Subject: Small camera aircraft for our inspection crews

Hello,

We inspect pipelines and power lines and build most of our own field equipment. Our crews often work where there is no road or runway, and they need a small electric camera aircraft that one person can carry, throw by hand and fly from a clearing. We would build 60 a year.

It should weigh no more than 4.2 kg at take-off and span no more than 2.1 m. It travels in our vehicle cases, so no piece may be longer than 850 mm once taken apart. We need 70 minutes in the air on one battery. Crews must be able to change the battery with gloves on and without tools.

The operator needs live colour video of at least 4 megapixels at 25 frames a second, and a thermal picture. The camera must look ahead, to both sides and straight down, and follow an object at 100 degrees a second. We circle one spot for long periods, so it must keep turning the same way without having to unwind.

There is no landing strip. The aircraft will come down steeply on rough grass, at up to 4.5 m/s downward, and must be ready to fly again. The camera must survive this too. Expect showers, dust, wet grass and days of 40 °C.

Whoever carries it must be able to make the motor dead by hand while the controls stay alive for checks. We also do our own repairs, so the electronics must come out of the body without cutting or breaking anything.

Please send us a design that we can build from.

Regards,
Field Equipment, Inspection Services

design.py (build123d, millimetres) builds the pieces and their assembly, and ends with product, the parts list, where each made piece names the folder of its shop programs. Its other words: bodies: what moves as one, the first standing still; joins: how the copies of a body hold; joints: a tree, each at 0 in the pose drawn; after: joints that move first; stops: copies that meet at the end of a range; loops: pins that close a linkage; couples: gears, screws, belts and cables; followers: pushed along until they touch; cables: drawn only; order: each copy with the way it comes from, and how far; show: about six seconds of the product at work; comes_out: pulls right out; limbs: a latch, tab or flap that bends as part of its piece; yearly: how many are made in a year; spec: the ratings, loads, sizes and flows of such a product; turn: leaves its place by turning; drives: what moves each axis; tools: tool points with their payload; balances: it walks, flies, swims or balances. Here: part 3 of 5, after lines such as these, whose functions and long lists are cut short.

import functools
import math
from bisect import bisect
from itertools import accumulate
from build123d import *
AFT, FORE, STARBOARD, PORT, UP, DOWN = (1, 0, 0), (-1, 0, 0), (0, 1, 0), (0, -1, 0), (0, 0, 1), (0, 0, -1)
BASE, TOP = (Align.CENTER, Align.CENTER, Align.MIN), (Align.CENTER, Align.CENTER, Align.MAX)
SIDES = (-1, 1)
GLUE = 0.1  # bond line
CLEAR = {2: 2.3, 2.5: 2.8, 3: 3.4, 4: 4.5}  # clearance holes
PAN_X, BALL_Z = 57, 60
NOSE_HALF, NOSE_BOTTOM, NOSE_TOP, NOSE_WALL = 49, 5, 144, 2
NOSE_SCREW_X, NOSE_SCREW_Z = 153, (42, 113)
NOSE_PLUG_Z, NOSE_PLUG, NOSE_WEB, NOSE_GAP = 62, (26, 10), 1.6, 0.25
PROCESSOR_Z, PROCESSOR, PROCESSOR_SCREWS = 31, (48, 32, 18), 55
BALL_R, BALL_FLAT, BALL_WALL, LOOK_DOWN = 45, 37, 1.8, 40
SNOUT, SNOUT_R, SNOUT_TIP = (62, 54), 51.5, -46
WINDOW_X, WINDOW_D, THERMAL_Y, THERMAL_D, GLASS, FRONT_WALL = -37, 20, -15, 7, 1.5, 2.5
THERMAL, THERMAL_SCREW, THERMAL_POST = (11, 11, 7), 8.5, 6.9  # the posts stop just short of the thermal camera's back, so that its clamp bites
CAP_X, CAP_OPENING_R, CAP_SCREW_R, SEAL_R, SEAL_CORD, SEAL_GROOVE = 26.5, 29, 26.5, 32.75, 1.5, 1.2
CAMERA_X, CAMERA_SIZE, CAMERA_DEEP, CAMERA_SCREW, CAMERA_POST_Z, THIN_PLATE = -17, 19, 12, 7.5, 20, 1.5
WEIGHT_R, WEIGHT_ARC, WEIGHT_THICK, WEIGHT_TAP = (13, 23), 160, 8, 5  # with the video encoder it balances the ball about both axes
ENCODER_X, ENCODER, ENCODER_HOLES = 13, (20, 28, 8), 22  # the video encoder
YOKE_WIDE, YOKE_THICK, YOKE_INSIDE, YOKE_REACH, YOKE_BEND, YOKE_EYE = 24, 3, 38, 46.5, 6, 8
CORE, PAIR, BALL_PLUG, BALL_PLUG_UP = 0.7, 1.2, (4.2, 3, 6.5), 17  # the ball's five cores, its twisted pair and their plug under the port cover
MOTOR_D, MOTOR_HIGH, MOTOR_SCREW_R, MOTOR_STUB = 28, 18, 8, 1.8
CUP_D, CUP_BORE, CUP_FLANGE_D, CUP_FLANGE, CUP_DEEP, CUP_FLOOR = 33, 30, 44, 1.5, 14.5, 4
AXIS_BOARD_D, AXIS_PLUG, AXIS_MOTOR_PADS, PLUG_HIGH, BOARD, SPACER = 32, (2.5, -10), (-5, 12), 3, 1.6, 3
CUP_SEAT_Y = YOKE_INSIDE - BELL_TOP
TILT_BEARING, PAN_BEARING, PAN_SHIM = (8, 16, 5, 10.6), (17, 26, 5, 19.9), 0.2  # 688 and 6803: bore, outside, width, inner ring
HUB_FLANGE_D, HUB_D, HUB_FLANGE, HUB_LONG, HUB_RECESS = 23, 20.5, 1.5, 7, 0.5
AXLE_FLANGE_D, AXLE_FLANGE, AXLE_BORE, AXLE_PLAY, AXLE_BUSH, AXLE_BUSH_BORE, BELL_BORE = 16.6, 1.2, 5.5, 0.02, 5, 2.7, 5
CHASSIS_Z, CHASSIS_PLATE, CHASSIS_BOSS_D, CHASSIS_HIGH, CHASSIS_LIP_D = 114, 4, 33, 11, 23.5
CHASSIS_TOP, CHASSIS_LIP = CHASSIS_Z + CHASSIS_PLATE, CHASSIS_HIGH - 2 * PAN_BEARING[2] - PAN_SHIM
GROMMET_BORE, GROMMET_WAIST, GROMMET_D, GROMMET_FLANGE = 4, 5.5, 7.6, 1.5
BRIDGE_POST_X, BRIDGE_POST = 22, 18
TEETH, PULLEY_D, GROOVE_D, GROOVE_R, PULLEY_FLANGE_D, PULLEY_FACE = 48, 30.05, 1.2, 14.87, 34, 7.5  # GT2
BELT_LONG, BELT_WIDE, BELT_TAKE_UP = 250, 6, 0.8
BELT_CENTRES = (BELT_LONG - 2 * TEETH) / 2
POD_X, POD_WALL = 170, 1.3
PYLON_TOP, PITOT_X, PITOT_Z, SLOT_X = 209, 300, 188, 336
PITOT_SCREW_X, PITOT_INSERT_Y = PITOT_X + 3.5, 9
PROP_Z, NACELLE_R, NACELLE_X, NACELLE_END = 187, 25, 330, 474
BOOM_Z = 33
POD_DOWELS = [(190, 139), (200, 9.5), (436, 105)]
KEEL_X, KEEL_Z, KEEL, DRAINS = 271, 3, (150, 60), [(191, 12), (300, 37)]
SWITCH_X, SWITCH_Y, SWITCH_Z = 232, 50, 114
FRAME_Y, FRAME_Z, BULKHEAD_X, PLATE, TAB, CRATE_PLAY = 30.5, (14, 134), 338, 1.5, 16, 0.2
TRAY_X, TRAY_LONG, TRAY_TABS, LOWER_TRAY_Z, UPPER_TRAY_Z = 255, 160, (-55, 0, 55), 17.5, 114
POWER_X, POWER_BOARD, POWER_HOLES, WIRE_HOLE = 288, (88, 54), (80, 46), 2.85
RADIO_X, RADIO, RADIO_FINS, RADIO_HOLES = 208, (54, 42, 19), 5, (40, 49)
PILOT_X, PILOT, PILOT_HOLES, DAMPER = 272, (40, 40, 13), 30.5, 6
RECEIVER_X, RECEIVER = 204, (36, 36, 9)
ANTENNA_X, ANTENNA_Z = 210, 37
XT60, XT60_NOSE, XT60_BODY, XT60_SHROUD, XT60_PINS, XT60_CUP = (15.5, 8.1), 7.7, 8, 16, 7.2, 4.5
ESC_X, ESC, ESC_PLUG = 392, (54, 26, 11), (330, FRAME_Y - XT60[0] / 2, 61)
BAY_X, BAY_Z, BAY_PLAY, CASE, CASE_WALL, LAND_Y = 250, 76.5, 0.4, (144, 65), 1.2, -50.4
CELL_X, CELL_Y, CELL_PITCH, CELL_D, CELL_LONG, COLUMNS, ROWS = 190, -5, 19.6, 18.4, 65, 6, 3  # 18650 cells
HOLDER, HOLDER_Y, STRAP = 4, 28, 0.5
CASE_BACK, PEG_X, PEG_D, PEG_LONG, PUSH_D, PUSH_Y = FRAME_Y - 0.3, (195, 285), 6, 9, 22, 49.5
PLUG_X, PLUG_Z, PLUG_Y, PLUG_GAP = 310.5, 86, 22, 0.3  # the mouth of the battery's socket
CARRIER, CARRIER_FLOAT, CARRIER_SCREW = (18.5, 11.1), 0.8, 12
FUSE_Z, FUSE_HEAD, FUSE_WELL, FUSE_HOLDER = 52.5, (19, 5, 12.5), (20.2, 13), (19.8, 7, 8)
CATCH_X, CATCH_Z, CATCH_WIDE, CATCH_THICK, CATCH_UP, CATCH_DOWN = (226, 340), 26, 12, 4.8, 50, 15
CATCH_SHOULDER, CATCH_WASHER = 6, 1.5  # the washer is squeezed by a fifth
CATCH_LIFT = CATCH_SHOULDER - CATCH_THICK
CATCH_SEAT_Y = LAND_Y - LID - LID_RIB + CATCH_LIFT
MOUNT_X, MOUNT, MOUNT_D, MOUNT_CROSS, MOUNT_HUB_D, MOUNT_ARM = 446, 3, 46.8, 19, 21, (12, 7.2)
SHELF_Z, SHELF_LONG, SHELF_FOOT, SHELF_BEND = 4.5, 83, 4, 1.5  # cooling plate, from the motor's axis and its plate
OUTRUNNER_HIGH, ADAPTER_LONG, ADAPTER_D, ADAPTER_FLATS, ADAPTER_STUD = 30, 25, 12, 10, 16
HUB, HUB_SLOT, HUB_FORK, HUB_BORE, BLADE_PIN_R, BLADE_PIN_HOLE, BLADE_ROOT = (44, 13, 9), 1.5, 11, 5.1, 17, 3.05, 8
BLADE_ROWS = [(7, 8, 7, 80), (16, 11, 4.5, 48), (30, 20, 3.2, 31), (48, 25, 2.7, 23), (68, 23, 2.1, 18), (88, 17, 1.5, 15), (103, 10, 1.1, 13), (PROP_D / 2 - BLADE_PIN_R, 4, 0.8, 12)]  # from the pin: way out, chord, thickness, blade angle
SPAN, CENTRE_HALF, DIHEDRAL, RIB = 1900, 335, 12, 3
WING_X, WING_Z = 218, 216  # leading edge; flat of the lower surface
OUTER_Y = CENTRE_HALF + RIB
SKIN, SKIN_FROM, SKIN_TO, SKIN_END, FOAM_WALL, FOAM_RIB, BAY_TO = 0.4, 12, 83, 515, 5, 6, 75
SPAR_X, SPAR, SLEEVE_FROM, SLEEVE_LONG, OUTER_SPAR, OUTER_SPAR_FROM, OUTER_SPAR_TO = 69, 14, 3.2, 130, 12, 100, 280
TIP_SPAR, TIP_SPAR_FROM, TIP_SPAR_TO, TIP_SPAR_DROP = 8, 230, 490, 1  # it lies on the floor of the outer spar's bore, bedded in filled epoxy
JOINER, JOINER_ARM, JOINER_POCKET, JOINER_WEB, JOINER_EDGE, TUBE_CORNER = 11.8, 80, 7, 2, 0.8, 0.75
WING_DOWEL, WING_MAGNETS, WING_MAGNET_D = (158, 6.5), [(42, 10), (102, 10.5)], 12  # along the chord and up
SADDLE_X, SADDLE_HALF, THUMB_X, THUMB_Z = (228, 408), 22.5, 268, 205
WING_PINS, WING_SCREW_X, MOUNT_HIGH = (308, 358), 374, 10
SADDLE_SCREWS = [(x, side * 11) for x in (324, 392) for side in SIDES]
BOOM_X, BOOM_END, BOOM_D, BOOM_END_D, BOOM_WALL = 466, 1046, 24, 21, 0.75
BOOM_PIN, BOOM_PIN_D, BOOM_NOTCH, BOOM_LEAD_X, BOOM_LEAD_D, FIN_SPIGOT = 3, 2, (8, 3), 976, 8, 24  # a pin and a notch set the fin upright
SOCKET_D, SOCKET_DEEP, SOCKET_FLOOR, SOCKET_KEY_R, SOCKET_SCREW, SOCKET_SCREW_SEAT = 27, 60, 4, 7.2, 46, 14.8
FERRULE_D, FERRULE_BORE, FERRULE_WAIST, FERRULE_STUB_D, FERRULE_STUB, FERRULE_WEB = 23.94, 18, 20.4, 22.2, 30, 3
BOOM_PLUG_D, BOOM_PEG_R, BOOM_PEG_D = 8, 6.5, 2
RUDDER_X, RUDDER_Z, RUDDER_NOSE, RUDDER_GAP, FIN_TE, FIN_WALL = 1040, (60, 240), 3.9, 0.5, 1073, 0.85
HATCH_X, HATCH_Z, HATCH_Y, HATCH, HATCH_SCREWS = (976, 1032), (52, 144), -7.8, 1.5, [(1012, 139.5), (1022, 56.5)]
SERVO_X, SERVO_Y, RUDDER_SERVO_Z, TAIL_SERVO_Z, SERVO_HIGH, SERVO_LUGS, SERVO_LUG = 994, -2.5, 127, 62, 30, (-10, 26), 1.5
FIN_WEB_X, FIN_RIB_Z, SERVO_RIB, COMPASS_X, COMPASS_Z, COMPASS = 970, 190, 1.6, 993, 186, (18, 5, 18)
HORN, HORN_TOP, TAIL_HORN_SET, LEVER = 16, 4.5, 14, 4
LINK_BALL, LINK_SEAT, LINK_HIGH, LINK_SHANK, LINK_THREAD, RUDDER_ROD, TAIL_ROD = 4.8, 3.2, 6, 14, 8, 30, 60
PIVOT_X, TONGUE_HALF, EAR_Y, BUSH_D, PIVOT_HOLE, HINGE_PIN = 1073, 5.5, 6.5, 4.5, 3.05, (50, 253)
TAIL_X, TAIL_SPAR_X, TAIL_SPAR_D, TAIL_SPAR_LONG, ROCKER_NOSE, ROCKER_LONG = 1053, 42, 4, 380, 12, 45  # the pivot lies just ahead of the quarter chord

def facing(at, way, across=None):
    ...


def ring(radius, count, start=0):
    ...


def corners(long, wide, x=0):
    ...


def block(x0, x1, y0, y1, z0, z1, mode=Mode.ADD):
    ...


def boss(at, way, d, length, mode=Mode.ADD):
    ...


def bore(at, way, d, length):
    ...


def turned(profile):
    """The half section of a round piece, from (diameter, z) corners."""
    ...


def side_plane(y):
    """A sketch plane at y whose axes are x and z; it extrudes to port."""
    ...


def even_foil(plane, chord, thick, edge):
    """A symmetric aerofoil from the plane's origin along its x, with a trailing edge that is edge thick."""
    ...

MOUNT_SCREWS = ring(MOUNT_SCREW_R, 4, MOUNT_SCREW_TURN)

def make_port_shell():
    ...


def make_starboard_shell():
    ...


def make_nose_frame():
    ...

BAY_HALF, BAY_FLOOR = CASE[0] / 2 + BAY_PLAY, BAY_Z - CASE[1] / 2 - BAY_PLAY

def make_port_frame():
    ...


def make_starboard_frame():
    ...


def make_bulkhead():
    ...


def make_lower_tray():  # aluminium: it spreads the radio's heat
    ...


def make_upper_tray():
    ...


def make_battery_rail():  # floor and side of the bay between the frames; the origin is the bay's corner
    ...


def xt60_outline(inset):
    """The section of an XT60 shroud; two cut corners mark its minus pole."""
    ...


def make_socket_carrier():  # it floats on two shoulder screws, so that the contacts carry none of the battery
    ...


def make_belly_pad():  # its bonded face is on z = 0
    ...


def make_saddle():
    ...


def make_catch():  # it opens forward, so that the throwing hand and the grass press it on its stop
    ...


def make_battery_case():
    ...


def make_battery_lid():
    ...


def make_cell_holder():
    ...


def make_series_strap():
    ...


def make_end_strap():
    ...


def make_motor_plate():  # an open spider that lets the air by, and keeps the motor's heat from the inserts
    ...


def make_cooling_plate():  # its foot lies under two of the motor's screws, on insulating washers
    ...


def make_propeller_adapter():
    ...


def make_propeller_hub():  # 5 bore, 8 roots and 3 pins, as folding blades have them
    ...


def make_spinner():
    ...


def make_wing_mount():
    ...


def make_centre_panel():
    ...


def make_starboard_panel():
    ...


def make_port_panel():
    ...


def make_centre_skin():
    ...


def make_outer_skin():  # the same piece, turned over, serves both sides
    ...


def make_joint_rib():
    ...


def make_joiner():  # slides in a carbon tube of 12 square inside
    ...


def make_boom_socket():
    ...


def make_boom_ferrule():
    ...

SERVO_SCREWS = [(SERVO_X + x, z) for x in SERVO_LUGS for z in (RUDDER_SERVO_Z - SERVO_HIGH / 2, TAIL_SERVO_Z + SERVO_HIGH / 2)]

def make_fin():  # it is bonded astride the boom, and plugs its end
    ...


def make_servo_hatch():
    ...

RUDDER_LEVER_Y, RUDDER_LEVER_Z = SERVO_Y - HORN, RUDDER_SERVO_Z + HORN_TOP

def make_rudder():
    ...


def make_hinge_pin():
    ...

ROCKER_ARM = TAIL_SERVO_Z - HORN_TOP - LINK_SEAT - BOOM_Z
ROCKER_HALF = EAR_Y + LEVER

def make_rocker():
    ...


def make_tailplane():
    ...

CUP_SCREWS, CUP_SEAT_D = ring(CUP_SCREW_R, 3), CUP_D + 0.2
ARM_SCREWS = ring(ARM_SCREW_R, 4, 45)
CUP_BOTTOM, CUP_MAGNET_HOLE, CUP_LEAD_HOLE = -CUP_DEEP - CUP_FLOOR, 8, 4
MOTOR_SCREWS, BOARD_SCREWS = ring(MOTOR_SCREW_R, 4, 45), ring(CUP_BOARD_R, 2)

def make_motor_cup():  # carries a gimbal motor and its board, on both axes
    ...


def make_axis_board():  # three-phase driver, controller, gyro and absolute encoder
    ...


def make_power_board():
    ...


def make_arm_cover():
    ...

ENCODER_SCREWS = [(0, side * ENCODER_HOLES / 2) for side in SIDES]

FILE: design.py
CAP_SCREWS = ring(CAP_SCREW_R, 4, 45)
TILT_CUP = facing((0, CUP_SEAT_Y, 0), STARBOARD, AFT)
STOP_R, STOP_ANGLE, STOP_ARC = 24, 87, 25  # the lugs meet the arm just past the ends of the tilt


def make_ball_shell():
    wide, high = SNOUT
    with BuildPart() as snout:
        with BuildSketch(Plane.YZ.offset(SNOUT_TIP)):
            RectangleRounded(wide - 2, high - 2, 15)
        with BuildSketch(Plane.YZ.offset(-12)):
            RectangleRounded(wide + 6, high + 6, 18)
        loft(ruled=True)
        with Locations((SNOUT_TIP + 95, 0, 0)):
            Sphere(95, mode=Mode.INTERSECT)
        Sphere(SNOUT_R, mode=Mode.INTERSECT)
    with BuildPart() as room:
        Sphere(BALL_R - BALL_WALL)
        block(WINDOW_X + FRONT_WALL, CAP_X - 3, BALL_WALL - BALL_FLAT, BALL_FLAT - BALL_WALL, -BALL_R, BALL_R, Mode.INTERSECT)
        boss((CAP_X - 4, 0, 0), AFT, 2 * CAP_OPENING_R, 5)
        bore((0, CUP_SEAT_Y - 4.5, 0), STARBOARD, CUP_FLANGE_D + 2, 10)
        bore((0, -BALL_FLAT, 0), STARBOARD, HUB_D + 5, HUB_LONG - 2)
        for y, z in CAP_SCREWS:
            bore((CAP_X - 5, y, z), AFT, 7, 8)
        for side in SIDES:
            bore((CAMERA_X - THIN_PLATE, 0, side * CAMERA_POST_Z), FORE, 7, 25)
            bore((WINDOW_X + FRONT_WALL + THERMAL_POST, THERMAL_Y, side * THERMAL_SCREW), FORE, 5.5, 10)
    with BuildPart() as shell:
        Sphere(BALL_R)
        block(-BALL_R - 1, CAP_X, -BALL_FLAT, BALL_FLAT, -BALL_R - 1, BALL_R + 1, Mode.INTERSECT)
        add(snout.part)
        add(room.part, mode=Mode.SUBTRACT)
        with BuildSketch(Plane.YZ.offset(WINDOW_X)):
            RectangleRounded(40, 23, 4)
        with BuildSketch(Plane.YZ.offset(SNOUT_TIP - 1)):
            RectangleRounded(52, 40, 4)
        loft(ruled=True, mode=Mode.SUBTRACT)
        for y, d in ((0, WINDOW_D), (THERMAL_Y, THERMAL_D)):
            bore((WINDOW_X, y, 0), AFT, d + 2 * GLUE, GLASS)
            bore((WINDOW_X, y, 0), AFT, d - 2.5, 3)
        bore((0, CUP_SEAT_Y, 0), STARBOARD, CUP_FLANGE_D + 0.4, 5)  # seats, lugs and seal groove
        bore((0, CUP_SEAT_Y, 0), PORT, CUP_SEAT_D, 6)
        for x, y in CUP_SCREWS:
            bore((TILT_CUP * Pos(x, y)).position, PORT, 3, 6)
        bore((0, -BALL_FLAT, 0), STARBOARD, HUB_FLANGE_D + 2 * GLUE, HUB_FLANGE)
        bore((0, -BALL_FLAT, 0), STARBOARD, HUB_D + 2 * GLUE, HUB_LONG)
        for side in SIDES:
            with BuildSketch(side_plane(BALL_FLAT - 0.5)):
                with BuildLine(mode=Mode.PRIVATE) as lug:
                    CenterArc((0, 0), STOP_R, 90 - LOOK_DOWN - side * STOP_ANGLE, -side * STOP_ARC)
                SlotArc(lug.edge(), 2.6)
            extrude(amount=3.5, dir=STARBOARD)
            bore((CAMERA_X - THIN_PLATE, 0, side * CAMERA_POST_Z), FORE, 3, 5.5)
            bore((WINDOW_X + FRONT_WALL + THERMAL_POST, THERMAL_Y, side * THERMAL_SCREW), FORE, 1.7, 6)
        for y, z in CAP_SCREWS:
            bore((CAP_X, y, z), FORE, 3, 6)
        with BuildSketch(Plane.YZ.offset(CAP_X)):
            Circle(SEAL_R + 1)
            Circle(SEAL_R - 1, mode=Mode.SUBTRACT)
        extrude(amount=-SEAL_GROOVE, mode=Mode.SUBTRACT)
    return shell.part


CAP_SCREW_SEAT, CAP_WASHER = CAP_X + 4.5, 0.3  # the screws stand inside the O-ring, so nylon washers seal them


def dome(radius, start):
    """The half section of a sphere behind x = start."""
    with BuildSketch() as half:
        Circle(radius)
        with Locations((start, 0)):
            Rectangle(radius, radius, align=Align.MIN, mode=Mode.INTERSECT)
    return half.sketch


def make_ball_cap():
    inside, outside = dome(BALL_R - BALL_WALL, CAP_X + 2), dome(BALL_R, CAP_X)
    with BuildPart() as room:
        revolve(inside, Axis.X)
        boss((CAP_X - 1, 0, 0), AFT, 2 * CAP_OPENING_R, 4)
        with BuildSketch(Plane.YZ.offset(CAP_X - 2)):
            with PolarLocations(CAP_SCREW_R + 5, 4, 45):
                SlotCenterToCenter(10, 7.8)
        extrude(amount=BALL_R, mode=Mode.SUBTRACT)
    with BuildPart() as cap:
        revolve(outside, Axis.X)
        add(room.part, mode=Mode.SUBTRACT)
        for y, z in CAP_SCREWS:
            bore((CAP_X, y, z), AFT, CLEAR[2], 10)
            bore((CAP_SCREW_SEAT, y, z), AFT, 5.4, 15)
    return cap.part


CAMERA_SCREWS = [(-CAMERA_SCREW, -CAMERA_SCREW), (CAMERA_SCREW, CAMERA_SCREW)]


def make_thermal_clamp():  # it lies on the thermal camera's back, and its lips keep the camera from sliding
    half = THERMAL[0] / 2
    with BuildPart() as clamp:
        with BuildSketch():
            SlotCenterToCenter(2 * THERMAL_SCREW, 5.5, rotation=90)
            Rectangle(2 * half + 2.2, 8)
            Circle(2, mode=Mode.SUBTRACT)  # way for the leads
            with GridLocations(0, 2 * THERMAL_SCREW, 1, 2):
                Circle(1.25, mode=Mode.SUBTRACT)
        extrude(amount=THIN_PLATE)
        for side in SIDES:
            block(side * (half + GLUE), side * (half + 1.1), -4, 4, -2, THIN_PLATE)
    return clamp.part


def make_camera_plate():
    with BuildPart() as plate:
        with BuildSketch():
            RectangleRounded(CAMERA_SIZE + 4, 2 * CAMERA_POST_Z + 8, 4)
            Circle(7.15, mode=Mode.SUBTRACT)
            with Locations(*CAMERA_SCREWS, (0, -CAMERA_POST_Z), (0, CAMERA_POST_Z)):
                Circle(CLEAR[2] / 2, mode=Mode.SUBTRACT)
        extrude(amount=THIN_PLATE)
    return plate.part


# ---------------------------------------------------------------- standard parts

HEADS = {("ISO7045", 2): (4, 1.6), ("ISO7045", 2.5): (5, 2.1), ("ISO7380", 3): (5.7, 1.65), ("ISO7380", 4): (7.6, 2.2), ("ISO4762", 2.5): (4.5, 2.5), ("ISO4762", 3): (5.5, 3), ("TAPPING", 2.2): (4.2, 1.83), ("TAPPING", 2.9): (5.5, 2.41)}
NUTS = {2: (4, 1.6), 2.5: (5, 2), 3: (5.5, 2.4), 10: (13, 2)}


@functools.cache
def make_screw(kind, d, long):
    head, high = HEADS[kind, d]
    with BuildPart() as screw:
        Cylinder(head / 2, high, align=BASE)
        fillet(screw.edges().group_by(Axis.Z)[-1], high * {"ISO4762": 0.1, "ISO7380": 0.85}.get(kind, 0.5))
        Cylinder(d / 2, long, align=TOP)
        with BuildSketch(Plane.XY.offset(high)):
            if kind in ("ISO4762", "ISO7380"):
                RegularPolygon(d / 3, 6, major_radius=False)
            else:
                Rectangle(d, d / 4)
                Rectangle(d / 4, d)
        extrude(amount=-high / 2, mode=Mode.SUBTRACT)
    return screw.part


@functools.cache
def make_nut(d):
    flats, high = NUTS[d]
    with BuildPart() as nut:
        with BuildSketch():
            RegularPolygon(flats / 2, 6, major_radius=False)
            Circle(d / 2, mode=Mode.SUBTRACT)
        extrude(amount=high)
    return nut.part


def make_lock_nut():
    with BuildPart() as nut:
        with BuildSketch():
            RegularPolygon(2.75, 6, major_radius=False)
        extrude(amount=2.4)
        with Locations((0, 0, 2.4)):
            Cone(2.6, 2.2, 1.6, align=BASE)
        Hole(1.5)
    return nut.part


PIVOT_GROOVE = ROCKER_HALF + 0.15


def make_pivot_pin():
    half = [(2.98, PIVOT_GROOVE), (2.3, PIVOT_GROOVE), (2.3, PIVOT_GROOVE + 0.65), (2.98, PIVOT_GROOVE + 0.65), (2.98, PIVOT_GROOVE + 1.8), (2.4, PIVOT_GROOVE + 2.1), (0, PIVOT_GROOVE + 2.1)]
    return make_round([*half, *[(d, -z) for d, z in half[::-1]]])


def make_pivot_clip():
    with BuildPart() as clip:
        with BuildSketch():
            Circle(3)
            Circle(1.15, mode=Mode.SUBTRACT)
            with Locations((3, 0)):
                Rectangle(6, 1.94, mode=Mode.SUBTRACT)
        extrude(amount=0.6)
    return clip.part


@functools.cache
def make_sleeve(inside, outside, long):
    """Spacers, washers, bearing rings, windows, magnets and rods: from z = 0 to long."""
    with BuildPart() as sleeve:
        with BuildSketch():
            Circle(outside / 2)
            if inside:
                Circle(inside / 2, mode=Mode.SUBTRACT)
        extrude(amount=long)
    return sleeve.part


def make_round(profile):
    with BuildPart() as piece:
        revolve(turned(profile), Axis.Z)
    return piece.part


def make_insert(d, long):
    return make_sleeve(d, d + 1, -long)


def make_dowel(d, long):
    return make_round([(0, 0), (0.8 * d, 0), (d, d / 10), (d, long - d / 10), (0.8 * d, long), (0, long)])


def make_inner_ring(bearing):
    return make_sleeve(bearing[0], bearing[3], bearing[2])


def make_outer_ring(bearing):
    return make_sleeve(bearing[3] + 0.4, bearing[1], bearing[2])


def make_cell():
    return make_round([(0, 0), (CELL_D, 0), (CELL_D, CELL_LONG - 1.2), (6.6, CELL_LONG - 1.2), (6.6, CELL_LONG), (0, CELL_LONG)])


def make_cap_seal():
    with BuildPart() as seal:
        Torus(SEAL_R, SEAL_CORD / 2)
    return seal.part


def make_shoulder_screw():
    with BuildPart() as screw:
        revolve(turned([(0, -4), (3, -4), (3, 0), (4, 0), (4, CATCH_SHOULDER), (7, CATCH_SHOULDER), (7, CATCH_SHOULDER + 1), (6, CATCH_SHOULDER + 1.5), (0, CATCH_SHOULDER + 1.5)]), Axis.Z)
        with BuildSketch(Plane.XY.offset(CATCH_SHOULDER)):
            RegularPolygon(1, 6, major_radius=False)
        extrude(amount=2, mode=Mode.SUBTRACT)
    return screw.part


def make_thumb_screw():
    with BuildPart() as screw:
        revolve(turned([(0, -16), (4, -16), (4, 0), (8, 0), (8, 6), (15, 6), (16, 6.5), (16, 9), (15, 9.5), (0, 9.5)]), Axis.Z)
        with Locations((0, 0, 8)), PolarLocations(8, 24):
            Box(0.6, 0.6, 5, rotation=(0, 0, 45), mode=Mode.SUBTRACT)
    return screw.part


def make_standoff():
    with BuildPart() as standoff:
        with BuildSketch():
            RegularPolygon(2.5, 6, major_radius=False)
        extrude(amount=BRIDGE_POST)
        Cylinder(1.25, CHASSIS_PLATE, align=TOP)
        bore((0, 0, BRIDGE_POST), DOWN, 2.5, 5)
    return standoff.part


def make_pivot_bush():
    return make_round([(3, -4.25), (BUSH_D + 0.04, -4.25), (BUSH_D + 0.04, 0), (7.5, 0), (7.5, 0.75), (3, 0.75)])


def make_damper():
    return make_round([(0, -5), (2.5, -5), (2.5, 0), (6, 0), (6, 1), (5, DAMPER / 2), (6, DAMPER - 1), (6, DAMPER), (2.5, DAMPER), (2.5, DAMPER + 3), (0, DAMPER + 3)])


def make_grommet():
    top = CHASSIS_PLATE + GROMMET_FLANGE
    return make_round([(GROMMET_BORE, -GROMMET_FLANGE), (GROMMET_D, -GROMMET_FLANGE), (GROMMET_D, 0), (GROMMET_WAIST, 0), (GROMMET_WAIST, CHASSIS_PLATE), (GROMMET_D, CHASSIS_PLATE), (GROMMET_D, top), (GROMMET_BORE, top)])


def make_sleeve_nut():
    with BuildPart() as nut:
        with BuildSketch():
            RegularPolygon(3.5, 6, major_radius=False)
        extrude(amount=-1)
        Cylinder(GROMMET_BORE / 2, CHASSIS_PLATE + 2 * GROMMET_FLANGE, align=BASE)
        Hole(1.5)
    return nut.part


def make_square_tube(size, inside, long):
    with BuildPart() as tube:
        with BuildSketch():
            RectangleRounded(size, size, TUBE_CORNER + 1)
            RectangleRounded(inside, inside, TUBE_CORNER, mode=Mode.SUBTRACT)
        extrude(amount=long)
    return tube.part


def make_boom():
    long, (deep, wide), pin = BOOM_END - BOOM_X, BOOM_NOTCH, BOOM_PIN_D / 2 + GLUE / 2
    with BuildPart() as boom:
        revolve(turned([(BOOM_D - 2 * BOOM_WALL, 0), (BOOM_D, 0), (BOOM_END_D, long), (BOOM_END_D - 2 * BOOM_WALL, long)]), Axis.Z)
        with BuildSketch(Plane.YZ):  # notches for the ferrule's pin and the fin's key, and the leads' way into the fin
            SlotCenterToCenter(2 * BOOM_PIN, 2 * pin, rotation=90)
        extrude(amount=BOOM_D, both=True, mode=Mode.SUBTRACT)
        block(-(wide + GLUE) / 2, (wide + GLUE) / 2, 0, BOOM_D, long - deep, long, Mode.SUBTRACT)
        bore((0, 0, BOOM_LEAD_X - BOOM_X), STARBOARD, BOOM_LEAD_D, BOOM_D)
    return boom.part


def make_belt():
    with BuildPart() as belt:
        with BuildSketch():
            with Locations((BELT_CENTRES / 2, 0)):
                SlotCenterToCenter(BELT_CENTRES, PULLEY_D + 1.3)
                SlotCenterToCenter(BELT_CENTRES, PULLEY_D, mode=Mode.SUBTRACT)
        extrude(amount=BELT_WIDE / 2, both=True)
    return belt.part



def make_unit(size, holes=(), d=2.5, deep=4):
    """A cased module that stands on z = 0, with tapped holes in its foot."""
    with BuildPart() as unit:
        with BuildSketch():
            RectangleRounded(size[0], size[1], 1.5)
        extrude(amount=size[2])
        for x, y in holes:
            bore((x, y, 0), UP, d, deep)
    return unit.part


def make_radio():
    with BuildPart() as radio:
        add(make_unit(RADIO))
        with BuildSketch():
            with GridLocations(RADIO_HOLES[0], 0, 2, 1):
                SlotCenterToCenter(RADIO_HOLES[1], 7, rotation=90)
            with Locations(*corners(*RADIO_HOLES)):
                Circle(CLEAR[2.5] / 2, mode=Mode.SUBTRACT)
        extrude(amount=THIN_PLATE)
        with Locations((0, 0, RADIO[2])), GridLocations(0, 4.5, 1, 9):
            Box(RADIO[0], 3.2, RADIO_FINS, align=TOP, mode=Mode.SUBTRACT)
    return radio.part


def make_fuse():
    """A blade fuse, ISO 8820-3; its body stands on z = 0."""
    with BuildPart() as fuse:
        Box(*FUSE_HEAD, align=BASE)
        with GridLocations(9.3, 0, 2, 1):
            Box(5.2, 0.65, 6.5, align=TOP)
    return fuse.part


def make_fuse_holder():
    with BuildPart() as holder:
        Box(*FUSE_HOLDER, align=TOP)
        with GridLocations(9.3, 0, 2, 1):
            Box(5.2, 0.62, 7, align=TOP, mode=Mode.SUBTRACT)
    return holder.part


def make_video_processor():
    with BuildPart() as processor:
        add(make_unit(PROCESSOR))
        with BuildSketch():
            SlotCenterToCenter(PROCESSOR_SCREWS, 6)
            with GridLocations(PROCESSOR_SCREWS, 0, 2, 1):
                Circle(1.2, mode=Mode.SUBTRACT)
        extrude(amount=THIN_PLATE)
        with Locations((0, 0, PROCESSOR[2])), GridLocations(5, 0, 8, 1):
            Box(3, PROCESSOR[1], 4, align=TOP, mode=Mode.SUBTRACT)
    return processor.part


def make_outrunner_base():
    with BuildPart() as base:
        with BuildSketch():
            Circle(16.05)
            with PolarLocations(16.05, 4, 45):
                Circle(5.5, mode=Mode.SUBTRACT)
            with Locations(*ring(MOUNT_CROSS / 2, 4)):
                Circle(1.5, mode=Mode.SUBTRACT)
        extrude(amount=4)
        Cylinder(6.2, OUTRUNNER_HIGH - 3, align=BASE)
        Hole(3.2)
    return base.part


def make_outrunner_windings():
    with BuildPart() as windings:
        revolve(turned([(12.4, 4.4), (29, 4.4), (29, 8.2), (31, 8.2), (31, 23.2), (29, 23.2), (29, 27), (12.4, 27)]), Axis.Z)
        with PolarLocations(13, 12):
            Box(9.3, 1.2, 2 * OUTRUNNER_HIGH, mode=Mode.SUBTRACT)
    return windings.part


def make_outrunner_bell():
    seat = OUTRUNNER_HIGH
    with BuildPart() as bell:
        revolve(turned([(0, 0.5), (6.2, 0.5), (6.2, seat - 2.5), (31.5, seat - 2.5), (31.5, 4.5), (37.3, 4.5), (37.3, seat - 1.6), (36.1, seat - 1), (14, seat - 1), (14, seat), (5, seat), (5, seat + 16), (0, seat + 16)]), Axis.Z)
        with BuildSketch(Plane.XY.offset(seat)):
            with PolarLocations(11.5, 6, 30):
                RectangleRounded(6.6, 6.6, 1.2)
        extrude(amount=-3, mode=Mode.SUBTRACT)
    return bell.part


def make_blade():
    """It folds about y at the origin and points along x."""
    foils = [even_foil(Plane((out, 0, 0), x_dir=STARBOARD, z_dir=AFT).rotated((180 - angle, 0, 0)) * Pos(-0.45 * chord, 0), chord, thick, thick / 5) for out, chord, thick, angle in BLADE_ROWS]
    heel = BLADE_PIN_R - HUB[0] / 2 + HUB_FORK - 0.02
    with BuildPart() as blade:
        with BuildSketch(Plane.XZ):
            with Locations((2, 0)):
                SlotCenterToCenter(4, 7)
        extrude(amount=BLADE_ROOT / 2, both=True)
        add(Solid.make_loft(foils))
        with BuildSketch(Plane.XZ):  # its heel meets the hub when spread and when folded
            with BuildLine():
                Polyline((-heel, 0), (-heel, -3.4), (0, -3.4), (6, 2), (3.5, heel), (0, heel))
                RadiusArc((-heel, 0), (0, heel), heel)
            make_face()
        extrude(amount=1.7, both=True)
        bore((0, -BLADE_ROOT, 0), STARBOARD, 3.05, 2 * BLADE_ROOT)
    return blade.part


def make_gimbal_stator():
    with BuildPart() as stator:
        revolve(turned([(4.1, 0), (MOTOR_D - 1, 0), (MOTOR_D - 1, 3), (22, 3), (22, 13), (4.1, 13)]), Axis.Z)
        for x, y in MOTOR_SCREWS:
            bore((x, y, 0), UP, 2, 3)
    return stator.part

def make_gimbal_rotor():
    with BuildPart() as rotor:
        revolve(turned([(0, -MOTOR_STUB), (4, -MOTOR_STUB), (4, 13.2), (22.6, 13.2), (22.6, 3.5), (MOTOR_D, 3.5), (MOTOR_D, MOTOR_HIGH - 1), (MOTOR_D - 2, MOTOR_HIGH), (0, MOTOR_HIGH)]), Axis.Z)
        for x, y in ARM_SCREWS:
            bore((x, y, MOTOR_HIGH), DOWN, 2, 4)
        bore((0, 0, MOTOR_HIGH), DOWN, BELL_BORE, 3)
    return rotor.part


def make_colour_camera():
    """Its face is on z = 0, and it looks along z."""
    with BuildPart() as camera:
        Box(CAMERA_SIZE, CAMERA_SIZE, CAMERA_DEEP, align=TOP)
        Cylinder(7, 17, align=BASE)
        bore((0, 0, 17), DOWN, 11, 1)
        for x, y in CAMERA_SCREWS:
            bore((x, -y, 0), DOWN, 2, 4)
    return camera.part


def make_video_encoder():
    """Its heat leaves by the face on z = 0."""
    with BuildPart() as encoder:
        add(make_unit(ENCODER))
        with Locations(*ENCODER_SCREWS):
            Hole(CLEAR[2] / 2)
    return encoder.part


def make_servo():
    """The shaft leaves the case at the origin."""
    with BuildPart() as servo:
        block(SERVO_LUGS[0] + 3, SERVO_LUGS[1] - 3, -5, 5, -SERVO_HIGH, 0)
        with BuildSketch(Plane.XZ):
            with Locations((sum(SERVO_LUGS) / 2, -SERVO_HIGH / 2)):
                SlotCenterToCenter(SERVO_LUGS[1] - SERVO_LUGS[0], 5.5)
            with Locations(*[(x, -SERVO_HIGH / 2) for x in SERVO_LUGS]):
                Circle(1.15, mode=Mode.SUBTRACT)
        extrude(amount=SERVO_LUG / 2, both=True)
        bore((0, 0, 0), DOWN, 5.05, 6)
    return servo.part


def make_servo_horn():
    with BuildPart() as horn:
        with BuildSketch(Plane.XY.offset(HORN_TOP)):
            Circle(3.5)
            with Locations((HORN / 2, 0)):
                SlotCenterToCenter(HORN, 4.6)
            with Locations((HORN, 0)):
                Circle(1, mode=Mode.SUBTRACT)
        extrude(amount=-2)
        boss((0, 0, -6), UP, 5, HORN_TOP + 5)
    return horn.part


def make_link_ball():
    """Its foot stands on z = 0."""
    with BuildPart() as ball:
        with Locations((0, 0, LINK_SEAT)):
            Sphere(LINK_BALL / 2)
        Cylinder(1.5, LINK_HIGH, align=BASE)
        Hole(1.025)
    return ball.part


def make_link_eye():
    """The ball's centre is the origin, and the shank points along x."""
    with BuildPart() as eye:
        Cylinder(3.5, 2.4)
        boss((2.9, 0, 0), AFT, 2.4, 3)
        boss((5, 0, 0), AFT, 3.8, LINK_SHANK - 5)
        Sphere(LINK_BALL / 2 + 0.02, rotation=(0, 0, 180), mode=Mode.SUBTRACT)
        bore((LINK_SHANK, 0, 0), FORE, 2, LINK_THREAD)
    return eye.part


def make_pitot():
    return make_round([(1.5, -8), (6, -8), (6, 0), (12, 0), (12, 9), (9, 13), (4, 15), (4, 42), (2.5, 44), (1.5, 44)])


def make_enable_switch():
    return make_round([(0, -14), (9, -14), (9, -8), (10, -8), (10, 0), (15, 0), (15, 2.5), (14, 3), (10, 3), (10, 1), (8, 1), (8, 2), (0, 2)])


def make_xt60_female():
    """Its shoulder is on z = 0, and its nose stands on it."""
    body, nose = xt60_outline(0), xt60_outline(0.85)
    with BuildPart() as plug:
        extrude(nose, amount=XT60_NOSE)
        chamfer(plug.edges().group_by(Axis.Z)[-1], 0.4)
        extrude(body, amount=-XT60_BODY)
        for side in SIDES:
            bore((side * XT60_PINS / 2, 0, XT60_NOSE), DOWN, 3.55, 8)
            boss((side * XT60_PINS / 2, 0, -XT60_BODY), DOWN, 4.2, XT60_CUP)
    return plug.part


def make_xt60_male(pin):
    """The mouth of its shroud is on z = 0, and its pins lie sunk behind it."""
    body, hollow = xt60_outline(0), xt60_outline(0.8)
    with BuildPart() as plug:
        extrude(body, amount=XT60_SHROUD)
        extrude(hollow, amount=XT60_BODY, mode=Mode.SUBTRACT)
        for side in SIDES:
            boss((side * XT60_PINS / 2, 0, XT60_BODY), DOWN, pin, 7)
            boss((side * XT60_PINS / 2, 0, XT60_SHROUD), UP, 4.2, XT60_CUP)
    return plug.part


def make_ball_plug():
    wide, thick, long = BALL_PLUG
    with BuildPart() as plug:
        Box(wide, thick, long, align=TOP)
        Box(wide - 1, thick - 1, 2.5, align=BASE)
    return plug.part


def make_ball_socket():
    wide, thick, long = BALL_PLUG
    with BuildPart() as socket:
        Box(wide, thick, long, align=BASE)
        Box(wide - 1.02, thick - 1.02, 3, align=BASE, mode=Mode.SUBTRACT)
    return socket.part


def keyed(size, inset):
    """A connector's outline, with one corner cut off."""
    with BuildSketch() as outline:
        Rectangle(size[0] - 2 * inset, size[1] - 2 * inset)
        chamfer(outline.vertices().group_by(Axis.X)[0].sort_by(Axis.Y)[0], 2 if inset else 0.2)
    return outline.sketch


def make_nose_socket():
    mouth = keyed(NOSE_PLUG, 1)
    with BuildPart() as socket:
        Box(*NOSE_PLUG, 14)
        block(-NOSE_PLUG[0] / 2 - 2, NOSE_PLUG[0] / 2 + 2, -NOSE_PLUG[1] / 2 - 2, NOSE_PLUG[1] / 2 + 2, 0, 1.5)
        extrude(Pos(0, 0, 1) * mouth, amount=6, mode=Mode.SUBTRACT)
    return socket.part


def make_nose_plug():
    nose = keyed(NOSE_PLUG, 0.98)
    with BuildPart() as plug:
        Box(*NOSE_PLUG, 8, align=BASE)
        extrude(nose, amount=-5.5)
    return plug.part


def pegged_flange(z, way):
    """A boom connector's flange, on the wall at z, with the peg that stands in that wall."""
    with BuildPart() as flange:
        with BuildSketch(Plane.XY.offset(z)):
            Circle(BOOM_PLUG_D / 2 + 1)
            with Locations((0, -BOOM_PEG_R / 2)):
                SlotCenterToCenter(BOOM_PEG_R, 4, rotation=90)
        extrude(amount=2 * way)
        boss((0, -BOOM_PEG_R, z), (0, 0, -way), BOOM_PEG_D, 2.5)
    return flange.part


def make_boom_plug():
    flange = pegged_flange(FERRULE_WEB, 1)
    with BuildPart() as plug:
        revolve(turned([(0, -6), (4.9, -6), (5.5, -5.5), (5.5, 0), (BOOM_PLUG_D, 0), (BOOM_PLUG_D, 12), (0, 12)]), Axis.Z)
        add(flange)
        block(-3, 3, 2.2, 3, -6, 0, Mode.SUBTRACT)
    return plug.part


def make_boom_coupler():
    flange = pegged_flange(-SOCKET_FLOOR, -1)
    with BuildPart() as coupler:
        Cylinder(BOOM_PLUG_D / 2, 18, align=TOP)
        add(flange)
        bore((0, 0, 0), DOWN, 5.48, 6.5)
        block(-2, 2, 2.25, 3, -6.5, 0)
    return coupler.part


# ---------------------------------------------------------------- places

FLIP = Rot(180, 0, 0)
YOKE = Pos(PAN_X, 0, BALL_Z)
BALL = YOKE * Rot(0, -LOOK_DOWN, 0)
CUPS = [Pos(PAN_X + BELT_CENTRES, 0, CHASSIS_TOP), BALL * TILT_CUP]  # pan, tilt
ROTORS = [CUPS[0] * Pos(0, 0, -CUP_DEEP), YOKE * TILT_CUP * Pos(0, 0, -CUP_DEEP)]
BOARD_SEAT = CUP_BOTTOM - SPACER - BOARD
ARMS = [YOKE * facing((0, side * (YOKE_INSIDE + YOKE_THICK), 0), (0, side, 0), (-side, 0, 0)) for side in SIDES]
AXLES = [arm * Rot(0, 180, 0) for arm in ARMS]
BALL_JOINT = YOKE * Pos(0, -YOKE_INSIDE - YOKE_THICK - BALL_PLUG[1] / 2, BALL_PLUG_UP)
TILT_HUB = BALL * facing((0, -BALL_FLAT, 0), STARBOARD, AFT)
CAMERA = BALL * facing((CAMERA_X, 0, 0), AFT, STARBOARD)
THERMAL_SEAT = BALL * facing((WINDOW_X + FRONT_WALL, THERMAL_Y, 0), AFT, STARBOARD)
ENCODER_SEAT = TILT_HUB * Pos(ENCODER_X, 0, BALL_WALL + WEIGHT_THICK)
PAN_BEARINGS = [Pos(PAN_X, 0, CHASSIS_Z + CHASSIS_LIP + k * (PAN_BEARING[2] + PAN_SHIM)) for k in range(2)]
BRIDGE_Z = CHASSIS_TOP + BRIDGE_POST
NOSE_SOCKET = facing((POD_X - NOSE_WEB, 0, NOSE_PLUG_Z), FORE, STARBOARD)
NOSE_SHELF = facing((POD_X - NOSE_WEB, 0, PROCESSOR_Z), FORE, STARBOARD)
NOSE_SCREWS = [facing((NOSE_SCREW_X, side * NOSE_HALF, z), (0, side, 0)) for side in SIDES for z in NOSE_SCREW_Z]
CATCHES = [facing((x, CATCH_SEAT_Y, CATCH_Z), PORT, AFT) for x in CATCH_X]
POWER_Z = LOWER_TRAY_Z + PLATE + SPACER
PILOT_Z = UPPER_TRAY_Z + PLATE + DAMPER
CELL_ENDS = (CELL_Y - CELL_LONG / 2, CELL_Y + CELL_LONG / 2)
CELLS = [facing((CELL_X + column * CELL_PITCH, CELL_ENDS[column % 2], BAY_Z + (row - 1) * CELL_PITCH), PORT if column % 2 else STARBOARD) for column in range(COLUMNS) for row in range(ROWS)]
MONITOR_X = BAY_X + CASE[0] / 2 - CASE_WALL
MOTOR = facing((MOUNT_X, 0, PROP_Z), AFT, STARBOARD)
ESC_Z, ESC_NOSE = PROP_Z + SHELF_Z - ESC[2] / 2, ESC_X - ESC[0] / 2
FUSE = facing((PLUG_X, CASE_BACK - FUSE_HEAD[2], FUSE_Z), STARBOARD, AFT)
BATTERY_SOCKET = facing((PLUG_X, PLUG_Y, PLUG_Z), STARBOARD, AFT)
CARRIER_SEAT = facing((PLUG_X, FRAME_Y + PLATE, PLUG_Z), STARBOARD, AFT)
CONTROLLER_PLUG = facing(ESC_PLUG, UP, PORT)
THERMISTOR = facing((CELL_X + 4 * CELL_PITCH, CELL_ENDS[0] - STRAP, BAY_Z - CELL_PITCH), PORT, AFT)
PROP_HUB = MOTOR * Pos(0, 0, OUTRUNNER_HIGH + ADAPTER_LONG - HUB_SLOT)
BLADES = [PROP_HUB * Rot(0, 0, turn) * Pos(BLADE_PIN_R, 0, HUB[2] / 2) for turn in (0, 180)]
WING = Pos(WING_X, 0, WING_Z)
SLOPES = [WING * Pos(0, side * OUTER_Y, 0) * Rot(side * DIHEDRAL, 0, 0) for side in SIDES]
SPAR_Z = SKIN + SPAR / 2
KNEE_Y = OUTER_Y - SPAR_Z * math.tan(math.radians(DIHEDRAL / 2))
RIB_FACES = (RIB - CENTRE_HALF, CENTRE_HALF, -CENTRE_HALF, OUTER_Y)  # centre panel's two, then port and starboard panel's
SOCKET = facing((BOOM_X - SOCKET_DEEP, 0, BOOM_Z), AFT, STARBOARD)
SERVOS = [Pos(SERVO_X, SERVO_Y, RUDDER_SERVO_Z), Pos(SERVO_X, SERVO_Y, TAIL_SERVO_Z) * FLIP]
HORNS = [SERVOS[0] * Rot(0, 0, -90), SERVOS[1] * Rot(0, 0, 90 - TAIL_HORN_SET)]
LINK_BALLS = [HORNS[0] * Pos(HORN, 0, HORN_TOP), HORNS[1] * Pos(HORN, 0, HORN_TOP), Pos(RUDDER_X, RUDDER_LEVER_Y, RUDDER_LEVER_Z), facing((PIVOT_X, -ROCKER_HALF, BOOM_Z + ROCKER_ARM), PORT)]
LINK_CENTRES = [(ball * Pos(0, 0, LINK_SEAT)).position for ball in LINK_BALLS]


def link_eye(k):
    way = (LINK_CENTRES[(k + 2) % 4] - LINK_CENTRES[k]).normalized()
    bolt = Plane(LINK_BALLS[k]).z_dir
    return facing(LINK_CENTRES[k], bolt - way * bolt.dot(way), way)


def rod_place(k, long):
    return facing((LINK_CENTRES[k] + LINK_CENTRES[k + 2]) / 2, LINK_CENTRES[k + 2] - LINK_CENTRES[k]) * Pos(0, 0, -long / 2)


def strap_place(column, end):
    return facing((CELL_X + column * CELL_PITCH, CELL_ENDS[end], BAY_Z), STARBOARD if end else PORT, AFT)


def along_spar(side, start, drop=0):
    return SLOPES[side > 0] * facing((SPAR_X, side * start, SPAR_Z - drop), (0, side, 0), AFT)


if __name__ == "__main__":
    catch, cell, holder, rib, outer_skin, joiner, blade = make_catch(), make_cell(), make_cell_holder(), make_joint_rib(), make_outer_skin(), make_joiner(), make_blade()
    cup, stator, rotor, axis_board, arm_cover = make_motor_cup(), make_gimbal_stator(), make_gimbal_rotor(), make_axis_board(), make_arm_cover()
    series_strap, end_strap, servo, horn, link_ball, eye = make_series_strap(), make_end_strap(), make_servo(), make_servo_horn(), make_link_ball(), make_link_eye()
    assembly = Compound(children=[
        Location() * make_starboard_shell(),  # Starboard shell-1
        Location() * make_port_shell(),  # Port shell-1
        *[facing((x, -6, z), STARBOARD) * make_dowel(3, 12) for x, z in POD_DOWELS],  # Shell dowel
        Pos(KEEL_X, 0, KEEL_Z) * FLIP * make_belly_pad(),  # Belly pad-1
        facing((0, -FRAME_Y, 0), PORT, AFT) * make_port_frame(),  # Port frame-1
        facing((0, FRAME_Y + PLATE, 0), PORT, AFT) * make_starboard_frame(),  # Starboard frame-1
        facing((BULKHEAD_X, 0, 0), AFT, STARBOARD) * make_bulkhead(),  # Bulkhead-1
        Pos(TRAY_X, 0, LOWER_TRAY_Z) * make_lower_tray(),  # Lower tray-1
        Pos(TRAY_X, 0, UPPER_TRAY_Z) * make_upper_tray(),  # Upper tray-1
        *[facing((BAY_X + side * BAY_HALF, 0, BAY_FLOOR), UP, (-side, 0, 0)) * make_battery_rail() for side in SIDES],  # Battery rail
        Pos(POWER_X, 0, POWER_Z) * make_power_board(),  # Power board-1
        *[Pos(x, y, POWER_Z - SPACER) * make_sleeve(2.7, 5, SPACER) for x, y in corners(*POWER_HOLES, POWER_X)],  # Power board spacer
        *[Pos(x, y, POWER_Z + BOARD) * make_screw("ISO4762", 2.5, 10) for x, y in corners(*POWER_HOLES, POWER_X)],  # Power board screw
        *[Pos(x, y, LOWER_TRAY_Z) * FLIP * make_nut(2.5) for x, y in corners(*POWER_HOLES, POWER_X)],  # Power board nut
        Pos(RADIO_X, 0, LOWER_TRAY_Z + PLATE) * make_radio(),  # Radio-1
        *[Pos(x, y, LOWER_TRAY_Z + PLATE + THIN_PLATE) * make_screw("ISO4762", 2.5, 6) for x, y in corners(*RADIO_HOLES, RADIO_X)],  # Radio screw
        *[Pos(x, y, LOWER_TRAY_Z) * FLIP * make_nut(2.5) for x, y in corners(*RADIO_HOLES, RADIO_X)],  # Radio nut
        *[facing((ANTENNA_X, side * (FRAME_Y + PLATE), ANTENNA_Z), (0, side, 0), AFT) * make_unit((60, 12, 1)) for side in SIDES],  # Antenna
        Pos(PILOT_X, 0, PILOT_Z) * make_unit(PILOT, corners(PILOT_HOLES, PILOT_HOLES)),  # Autopilot-1
        *[Pos(x, y, PILOT_Z - DAMPER) * make_damper() for x, y in corners(PILOT_HOLES, PILOT_HOLES, PILOT_X)],  # Damper
        *[Pos(x, y, UPPER_TRAY_Z) * FLIP * make_nut(2.5) for x, y in corners(PILOT_HOLES, PILOT_HOLES, PILOT_X)],  # Damper nut
        Pos(RECEIVER_X, 0, UPPER_TRAY_Z + PLATE) * make_unit(RECEIVER),  # Satellite receiver-1
        CARRIER_SEAT * make_socket_carrier(),  # Socket carrier-1
        *[CARRIER_SEAT * Pos(0, side * CARRIER_SCREW) * make_shoulder_screw() for side in SIDES],  # Carrier screw
        *[CARRIER_SEAT * Pos(0, side * CARRIER_SCREW, -PLATE) * FLIP * make_nut(3) for side in SIDES],  # Carrier nut
        BATTERY_SOCKET * make_xt60_male(3.5),  # Battery socket-1
        CONTROLLER_PLUG * make_xt60_female(),  # Controller socket-1
        CONTROLLER_PLUG * make_xt60_male(3.58),  # Controller plug-1
        facing((PITOT_X, 0, PITOT_Z), FORE) * make_pitot(),  # Pitot tube-1
        facing((PITOT_SCREW_X, PITOT_INSERT_Y, PITOT_Z), STARBOARD) * make_insert(3, 4),  # Pitot insert-1
        facing((PITOT_SCREW_X, PITOT_INSERT_Y, PITOT_Z), STARBOARD) * make_sleeve(0, 3, -6),  # Pitot screw-1
        facing((SWITCH_X, SWITCH_Y, SWITCH_Z), STARBOARD) * make_enable_switch(),  # Enable switch-1
        facing((SWITCH_X, SWITCH_Y - 3, SWITCH_Z), PORT) * make_nut(10),  # Switch nut-1
        *[place * make_insert(3, 6) for place in CATCHES],  # Catch insert
        *[place * make_sleeve(4.3, 9, CATCH_WASHER) for place in CATCHES],  # Catch washer
        *[place * Pos(0, 0, CATCH_LIFT) * catch for place in CATCHES],  # Catch
        *[place * make_shoulder_screw() for place in CATCHES],  # Catch screw

        Location() * make_battery_case(),  # Battery case-1
        Location() * make_battery_lid(),  # Battery lid-1
        *[facing((CELL_X + (COLUMNS - 1) * CELL_PITCH / 2, CELL_Y + side * HOLDER_Y, BAY_Z), PORT, AFT) * holder for side in SIDES],  # Cell holder
        *[place * cell for place in CELLS],  # Cell
        *[strap_place(column + 0.5, 1 - column % 2) * series_strap for column in range(COLUMNS - 1)],  # Series strap
        *[strap_place(column, 0) * end_strap for column in (0, COLUMNS - 1)],  # End strap
        facing((MONITOR_X, -20, BAY_Z), FORE, STARBOARD) * make_unit((50, 45, 6)),  # Battery monitor-1
        THERMISTOR * make_unit((4, 8, 1)),  # Thermistor-1
        FUSE * make_fuse_holder(),  # Fuse holder-1
        FUSE * make_fuse(),  # Battery fuse-1
        BATTERY_SOCKET * Pos(0, 0, -PLUG_GAP) * make_xt60_female(),  # Battery plug-1

        MOTOR * Pos(0, 0, -MOUNT) * make_motor_plate(),  # Motor plate-1
        MOTOR * make_outrunner_base(),  # Motor base-1
        MOTOR * make_outrunner_windings(),  # Motor windings-1
        MOTOR * make_outrunner_bell(),  # Motor bell-1
        *[MOTOR * Pos(x, y, -MOUNT) * FLIP * make_screw("ISO4762", 3, 6) for x, y in ring(MOUNT_CROSS / 2, 2, 90)],  # Motor screw
        Pos(MOUNT_X - MOUNT, 0, PROP_Z) * make_cooling_plate(),  # Cooling plate-1
        *[MOTOR * Pos(x, y, -MOUNT - PLATE) * make_sleeve(3.2, 5.6, -0.5) for x, y in ring(MOUNT_CROSS / 2, 2)],  # Cooling plate washer
        *[MOTOR * Pos(x, y, -MOUNT - PLATE - 0.5) * FLIP * make_screw("ISO4762", 3, 8) for x, y in ring(MOUNT_CROSS / 2, 2)],  # Cooling plate screw
        Pos(ESC_X, 0, PROP_Z + SHELF_Z) * FLIP * make_unit(ESC),  # Motor controller-1
        *[MOTOR * Pos(x, y, -MOUNT) * make_insert(2.5, 4) for x, y in MOUNT_SCREWS],  # Motor plate insert
        *[MOTOR * Pos(x, y, 0) * make_screw("ISO4762", 2.5, 6) for x, y in MOUNT_SCREWS],  # Motor plate screw
        MOTOR * Pos(0, 0, OUTRUNNER_HIGH) * make_propeller_adapter(),  # Propeller adapter-1
        PROP_HUB * make_propeller_hub(),  # Propeller hub-1
        PROP_HUB * Pos(0, 0, HUB[2]) * make_spinner(),  # Spinner-1
        *[place * blade for place in BLADES],  # Blade
        *[place * facing((0, HUB[1] / 2, 0), STARBOARD) * make_screw("ISO4762", 3, 18) for place in BLADES],  # Blade screw
        *[place * facing((0, -HUB[1] / 2, 0), PORT) * make_lock_nut() for place in BLADES],  # Blade nut

        Location() * make_saddle(),  # Saddle-1
        *[Pos(x, y, WING_Z - 3) * make_screw("TAPPING", 2.9, 13) for x, y in SADDLE_SCREWS],  # Saddle screw
        *[Pos(x, 0, PYLON_TOP + 1) * make_dowel(5, 14) for x in WING_PINS],  # Wing pin
        *[place * make_insert(4, 6) for place in (Pos(WING_SCREW_X, 0, WING_Z), Pos(THUMB_X, 0, WING_Z + SKIN) * FLIP)],  # Wing insert
        Pos(THUMB_X, 0, THUMB_Z) * FLIP * make_thumb_screw(),  # Thumb screw-1
        Pos(WING_SCREW_X, 0, WING_Z + SKIN + MOUNT_HIGH) * make_screw("ISO7380", 4, 16),  # Wing screw-1
        WING * make_centre_panel(),  # Centre panel-1
        WING * make_centre_skin(),  # Centre skin-1
        WING * make_wing_mount(),  # Wing mount-1
        WING * facing((SPAR_X, RIB + 1 - CENTRE_HALF, SPAR_Z), STARBOARD, AFT) * make_square_tube(SPAR, OUTER_SPAR, 2 * (CENTRE_HALF - RIB - 1)),  # Centre spar-1
        WING * Pos(0, -OUTER_Y, 0) * make_port_panel(),  # Port panel-1
        WING * Pos(0, OUTER_Y, 0) * make_starboard_panel(),  # Starboard panel-1
        *[place * outer_skin for place in (SLOPES[0] * Pos(0, 0, SKIN) * FLIP, SLOPES[1])],  # Outer skin
        *[along_spar(side, SLEEVE_FROM) * make_square_tube(SPAR, OUTER_SPAR, SLEEVE_LONG) for side in SIDES],  # Spar sleeve
        *[along_spar(side, OUTER_SPAR_FROM) * make_square_tube(OUTER_SPAR - GLUE / 2, OUTER_SPAR - 2, OUTER_SPAR_TO - OUTER_SPAR_FROM) for side in SIDES],  # Outer spar
        *[along_spar(side, TIP_SPAR_FROM, TIP_SPAR_DROP) * make_square_tube(TIP_SPAR, TIP_SPAR - 2, TIP_SPAR_TO - TIP_SPAR_FROM) for side in SIDES],  # Tip spar
        *[WING * facing((SPAR_X, side * KNEE_Y, SPAR_Z), (side, 0, 0), (0, side, 0)) * joiner for side in SIDES],  # Joiner
        *[WING * facing((0, y, 0), PORT, AFT) * rib for y in RIB_FACES],  # Joint rib
        *[WING * facing((x, y, z), PORT) * make_sleeve(0, WING_MAGNET_D, RIB) for x, z in WING_MAGNETS for y in RIB_FACES],  # Wing magnet
        *[WING * facing((WING_DOWEL[0], side * CENTRE_HALF - 8, WING_DOWEL[1]), STARBOARD) * make_dowel(4, 16) for side in SIDES],  # Wing dowel

        SOCKET * make_boom_socket(),  # Boom socket-1
        SOCKET * Pos(0, SOCKET_KEY_R, -SOCKET_FLOOR) * make_dowel(3, 12),  # Boom key-1
        SOCKET * make_boom_ferrule(),  # Boom ferrule-1
        SOCKET * facing((-BOOM_D / 2, 0, SOCKET_DEEP + BOOM_PIN), AFT) * make_dowel(BOOM_PIN_D, BOOM_D),  # Boom pin-1
        *[SOCKET * facing((side * SOCKET_SCREW_SEAT, 0, SOCKET_SCREW), (side, 0, 0)) * make_screw("ISO7380", 3, 6) for side in SIDES],  # Boom screw
        SOCKET * make_boom_plug(),  # Boom plug-1
        SOCKET * make_boom_coupler(),  # Boom coupler-1
        SOCKET * Pos(0, 0, SOCKET_DEEP) * make_boom(),  # Boom-1
        Location() * make_fin(),  # Fin-1
        Pos(COMPASS_X, 0, COMPASS_Z) * make_unit(COMPASS),  # Compass-1
        facing((COMPASS_X, -COMPASS[1] / 2, COMPASS_Z + 3), PORT) * Pos(0, 0, 3) * make_sleeve(0, 3, -3),  # Compass screw-1
        Location() * make_servo_hatch(),  # Servo hatch-1
        *[facing((x, HATCH_Y - HATCH, z), PORT) * make_screw("TAPPING", 2.2, 6.5) for x, z in HATCH_SCREWS],  # Hatch screw
        *[place * servo for place in SERVOS],  # Servo
        *[place * horn for place in HORNS],  # Servo horn
        *[facing((x, SERVO_Y - SERVO_LUG / 2, z), PORT) * make_screw("TAPPING", 2.2, 6.5) for x, z in SERVO_SCREWS],  # Servo screw
        Location() * make_rudder(),  # Rudder-1
        Pos(RUDDER_X, 0, HINGE_PIN[0]) * make_hinge_pin(),  # Hinge pin-1
        *[facing((PIVOT_X, side * TONGUE_HALF, BOOM_Z), (0, side, 0)) * make_pivot_bush() for side in SIDES],  # Pivot bush
        facing((PIVOT_X, 0, BOOM_Z), STARBOARD) * make_pivot_pin(),  # Pivot pin-1
        *[facing((PIVOT_X, side * (PIVOT_GROOVE + 0.02), BOOM_Z), (0, side, 0), UP) * make_pivot_clip() for side in SIDES],  # Pivot clip
        Pos(PIVOT_X, 0, BOOM_Z) * make_rocker(),  # Rocker-1
        Pos(TAIL_X, 0, BOOM_Z) * make_tailplane(),  # Tailplane-1
        facing((TAIL_X + TAIL_SPAR_X, -TAIL_SPAR_LONG / 2, BOOM_Z), STARBOARD) * make_sleeve(2.5, TAIL_SPAR_D, TAIL_SPAR_LONG),  # Tail spar-1
        *[place * link_ball for place in LINK_BALLS],  # Link ball
        *[link_eye(k) * eye for k in range(4)],  # Link eye
        *[link_eye(k) * facing((LINK_SHANK, 0, 0), AFT, STARBOARD) * make_nut(2) for k in range(4)],  # Rod nut
        rod_place(0, RUDDER_ROD) * make_sleeve(0, 2, RUDDER_ROD),  # Rudder rod-1
        rod_place(1, TAIL_ROD) * make_sleeve(0, 2, TAIL_ROD),  # Tailplane rod-1
        *[place * Pos(0, 0, LINK_HIGH) * make_screw("ISO7045", 2, 8) for place in LINK_BALLS[:2]],  # Horn screw
        *[place * Pos(0, 0, LINK_HIGH) * make_screw("ISO7045", 2, 12) for place in LINK_BALLS[2:]],  # Lever screw
        *[place * Pos(0, 0, -LEVER) * FLIP * make_nut(2) for place in LINK_BALLS[2:]],  # Lever nut

        Location() * make_nose_frame(),  # Nose frame-1
